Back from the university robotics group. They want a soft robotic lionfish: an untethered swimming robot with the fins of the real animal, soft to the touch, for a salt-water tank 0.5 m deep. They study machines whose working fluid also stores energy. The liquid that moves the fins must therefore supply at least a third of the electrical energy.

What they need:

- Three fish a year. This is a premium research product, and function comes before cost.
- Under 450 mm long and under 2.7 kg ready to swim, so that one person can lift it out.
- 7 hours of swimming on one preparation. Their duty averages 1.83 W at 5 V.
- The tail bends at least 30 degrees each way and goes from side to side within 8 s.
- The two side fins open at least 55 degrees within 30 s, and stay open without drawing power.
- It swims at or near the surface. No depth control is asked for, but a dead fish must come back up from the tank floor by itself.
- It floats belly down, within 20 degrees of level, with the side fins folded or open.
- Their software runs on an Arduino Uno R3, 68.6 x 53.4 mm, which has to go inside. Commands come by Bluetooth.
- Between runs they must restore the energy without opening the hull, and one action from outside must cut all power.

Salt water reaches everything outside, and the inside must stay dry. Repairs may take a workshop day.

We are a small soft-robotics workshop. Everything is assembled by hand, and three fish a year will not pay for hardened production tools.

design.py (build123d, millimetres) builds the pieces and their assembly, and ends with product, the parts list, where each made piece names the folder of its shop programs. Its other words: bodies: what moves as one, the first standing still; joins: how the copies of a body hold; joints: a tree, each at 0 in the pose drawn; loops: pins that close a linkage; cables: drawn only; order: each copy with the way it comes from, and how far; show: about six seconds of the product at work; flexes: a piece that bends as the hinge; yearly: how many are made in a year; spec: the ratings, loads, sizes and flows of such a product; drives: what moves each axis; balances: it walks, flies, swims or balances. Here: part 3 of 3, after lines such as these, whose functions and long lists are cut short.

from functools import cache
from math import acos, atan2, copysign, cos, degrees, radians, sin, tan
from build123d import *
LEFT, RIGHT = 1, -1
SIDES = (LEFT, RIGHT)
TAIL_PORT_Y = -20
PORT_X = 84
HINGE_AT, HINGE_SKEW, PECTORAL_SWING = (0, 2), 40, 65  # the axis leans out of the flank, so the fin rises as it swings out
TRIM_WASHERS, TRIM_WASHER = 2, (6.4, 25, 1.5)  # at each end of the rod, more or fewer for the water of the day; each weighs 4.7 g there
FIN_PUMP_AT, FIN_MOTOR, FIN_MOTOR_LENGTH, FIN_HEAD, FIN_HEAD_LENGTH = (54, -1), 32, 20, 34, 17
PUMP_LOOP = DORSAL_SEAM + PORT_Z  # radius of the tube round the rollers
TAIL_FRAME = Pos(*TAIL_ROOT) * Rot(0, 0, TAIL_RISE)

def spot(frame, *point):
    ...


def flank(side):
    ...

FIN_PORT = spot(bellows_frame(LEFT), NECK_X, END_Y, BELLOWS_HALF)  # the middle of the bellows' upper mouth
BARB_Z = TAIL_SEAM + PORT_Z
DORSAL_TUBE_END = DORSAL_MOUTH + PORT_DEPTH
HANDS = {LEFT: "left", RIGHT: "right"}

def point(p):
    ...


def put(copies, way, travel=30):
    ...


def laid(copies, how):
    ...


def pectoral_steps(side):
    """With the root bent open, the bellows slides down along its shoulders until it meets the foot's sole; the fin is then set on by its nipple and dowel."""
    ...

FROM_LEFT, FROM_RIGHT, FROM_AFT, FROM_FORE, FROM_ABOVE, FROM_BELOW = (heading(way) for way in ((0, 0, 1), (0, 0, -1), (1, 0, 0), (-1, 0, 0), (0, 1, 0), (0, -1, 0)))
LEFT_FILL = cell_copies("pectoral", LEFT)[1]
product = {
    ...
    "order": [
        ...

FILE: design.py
        # The cover is laid beside the body and its fin is plugged in; the Uno then goes on over the plugs, against a finger behind the soft flank.
        # Both pumps run on a bench supply, and every barb is seen to be dry, before the cover is bonded on.
        {"group": "left flank", "steps": [{"put": ["Flank cover-1"]}, *pectoral_steps(LEFT)]},
        put("Arduino Uno-1", FROM_LEFT, 25),
        put("@left flank", FROM_LEFT, 40),
        put("Elbow-1", FROM_LEFT, 10), laid(["Root tube-1"], "threaded"), laid(LEFT_FILL, "poured"),
        put("Elbow cap-1", FROM_LEFT, 10), put("Elbow cap-2", FROM_RIGHT, 10),
        put(["Keel weight-1"], FROM_BELOW), put(["Keel nut-1", "Keel nut-2"], FROM_BELOW), put("Keel rod-1", FROM_FORE, 100),
        *(put(f"Trim washer-{n + 1}", (FROM_FORE, FROM_AFT)[n % 2], 20) for n in range(2 * TRIM_WASHERS)),
        put("Keel lock nut-1", FROM_FORE, 20), put("Keel lock nut-2", FROM_AFT, 20),
        put("Battery-1", FROM_RIGHT, 65), put("Battery bung-1", FROM_RIGHT, 15), put("Run plug-1", FROM_RIGHT, 10), put("Run plug cap-1", FROM_RIGHT, 15),
    ],
    "show": [
        {"move": {"tail": 20}, "seconds": 0.7},
        {"move": {"tail": -20}, "seconds": 1.1},
        {"move": {"tail": 20}, "seconds": 1.1},
        {"move": {"tail": 0}, "seconds": 0.6},
        {"move": {"left pectoral": PECTORAL_SWING, "right pectoral": PECTORAL_SWING, "fin pump": 1440}, "seconds": 1.6},
        {"move": {"left pectoral": 0, "right pectoral": 0, "fin pump": 0}, "seconds": 1.4},
    ],
    "spec": {
        "grams": 2380, "volts": 5, "watts": 1.83, "run_hours": 7, "depth_m": 0.5,  # the depth is a tank's
        "flows": [  # of catholyte
            {"of": "water", "bar": 0.4, "bore": 1.5, "open": {"tail": 0},
             "in": point(spot(TAIL_FRAME, 1, TAIL_PORT_Y, BARB_Z)), "out": point(spot(TAIL_FRAME, 1, TAIL_PORT_Y, -BARB_Z))},
            # The fin pump's rollers part the dorsal sets' side from the fins' side.
            *({"of": "water", "bar": 0.2, "bore": 1.5, "open": {"fin pump": 0},
               "in": point((PORT_X, DORSAL_TUBE_END - 2, side * PUMP_LOOP)), "out": point((PORT_X, FIN_PUMP_AT[1] + FIN_HEAD / 2, PUMP_LOOP))} for side in SIDES),
            *({"of": "water", "bar": 0.2, "bore": 1.5, "open": {f"{hand} pectoral": 0},
               "in": point((PORT_X, FIN_PUMP_AT[1] + FIN_HEAD / 2, -PUMP_LOOP)), "out": point(spot(flank(side), FIN_PORT.X, FIN_PORT.Y, side * (FIN_PORT.Z + 1)))}
              for side, hand in HANDS.items()),
        ],
    },
}
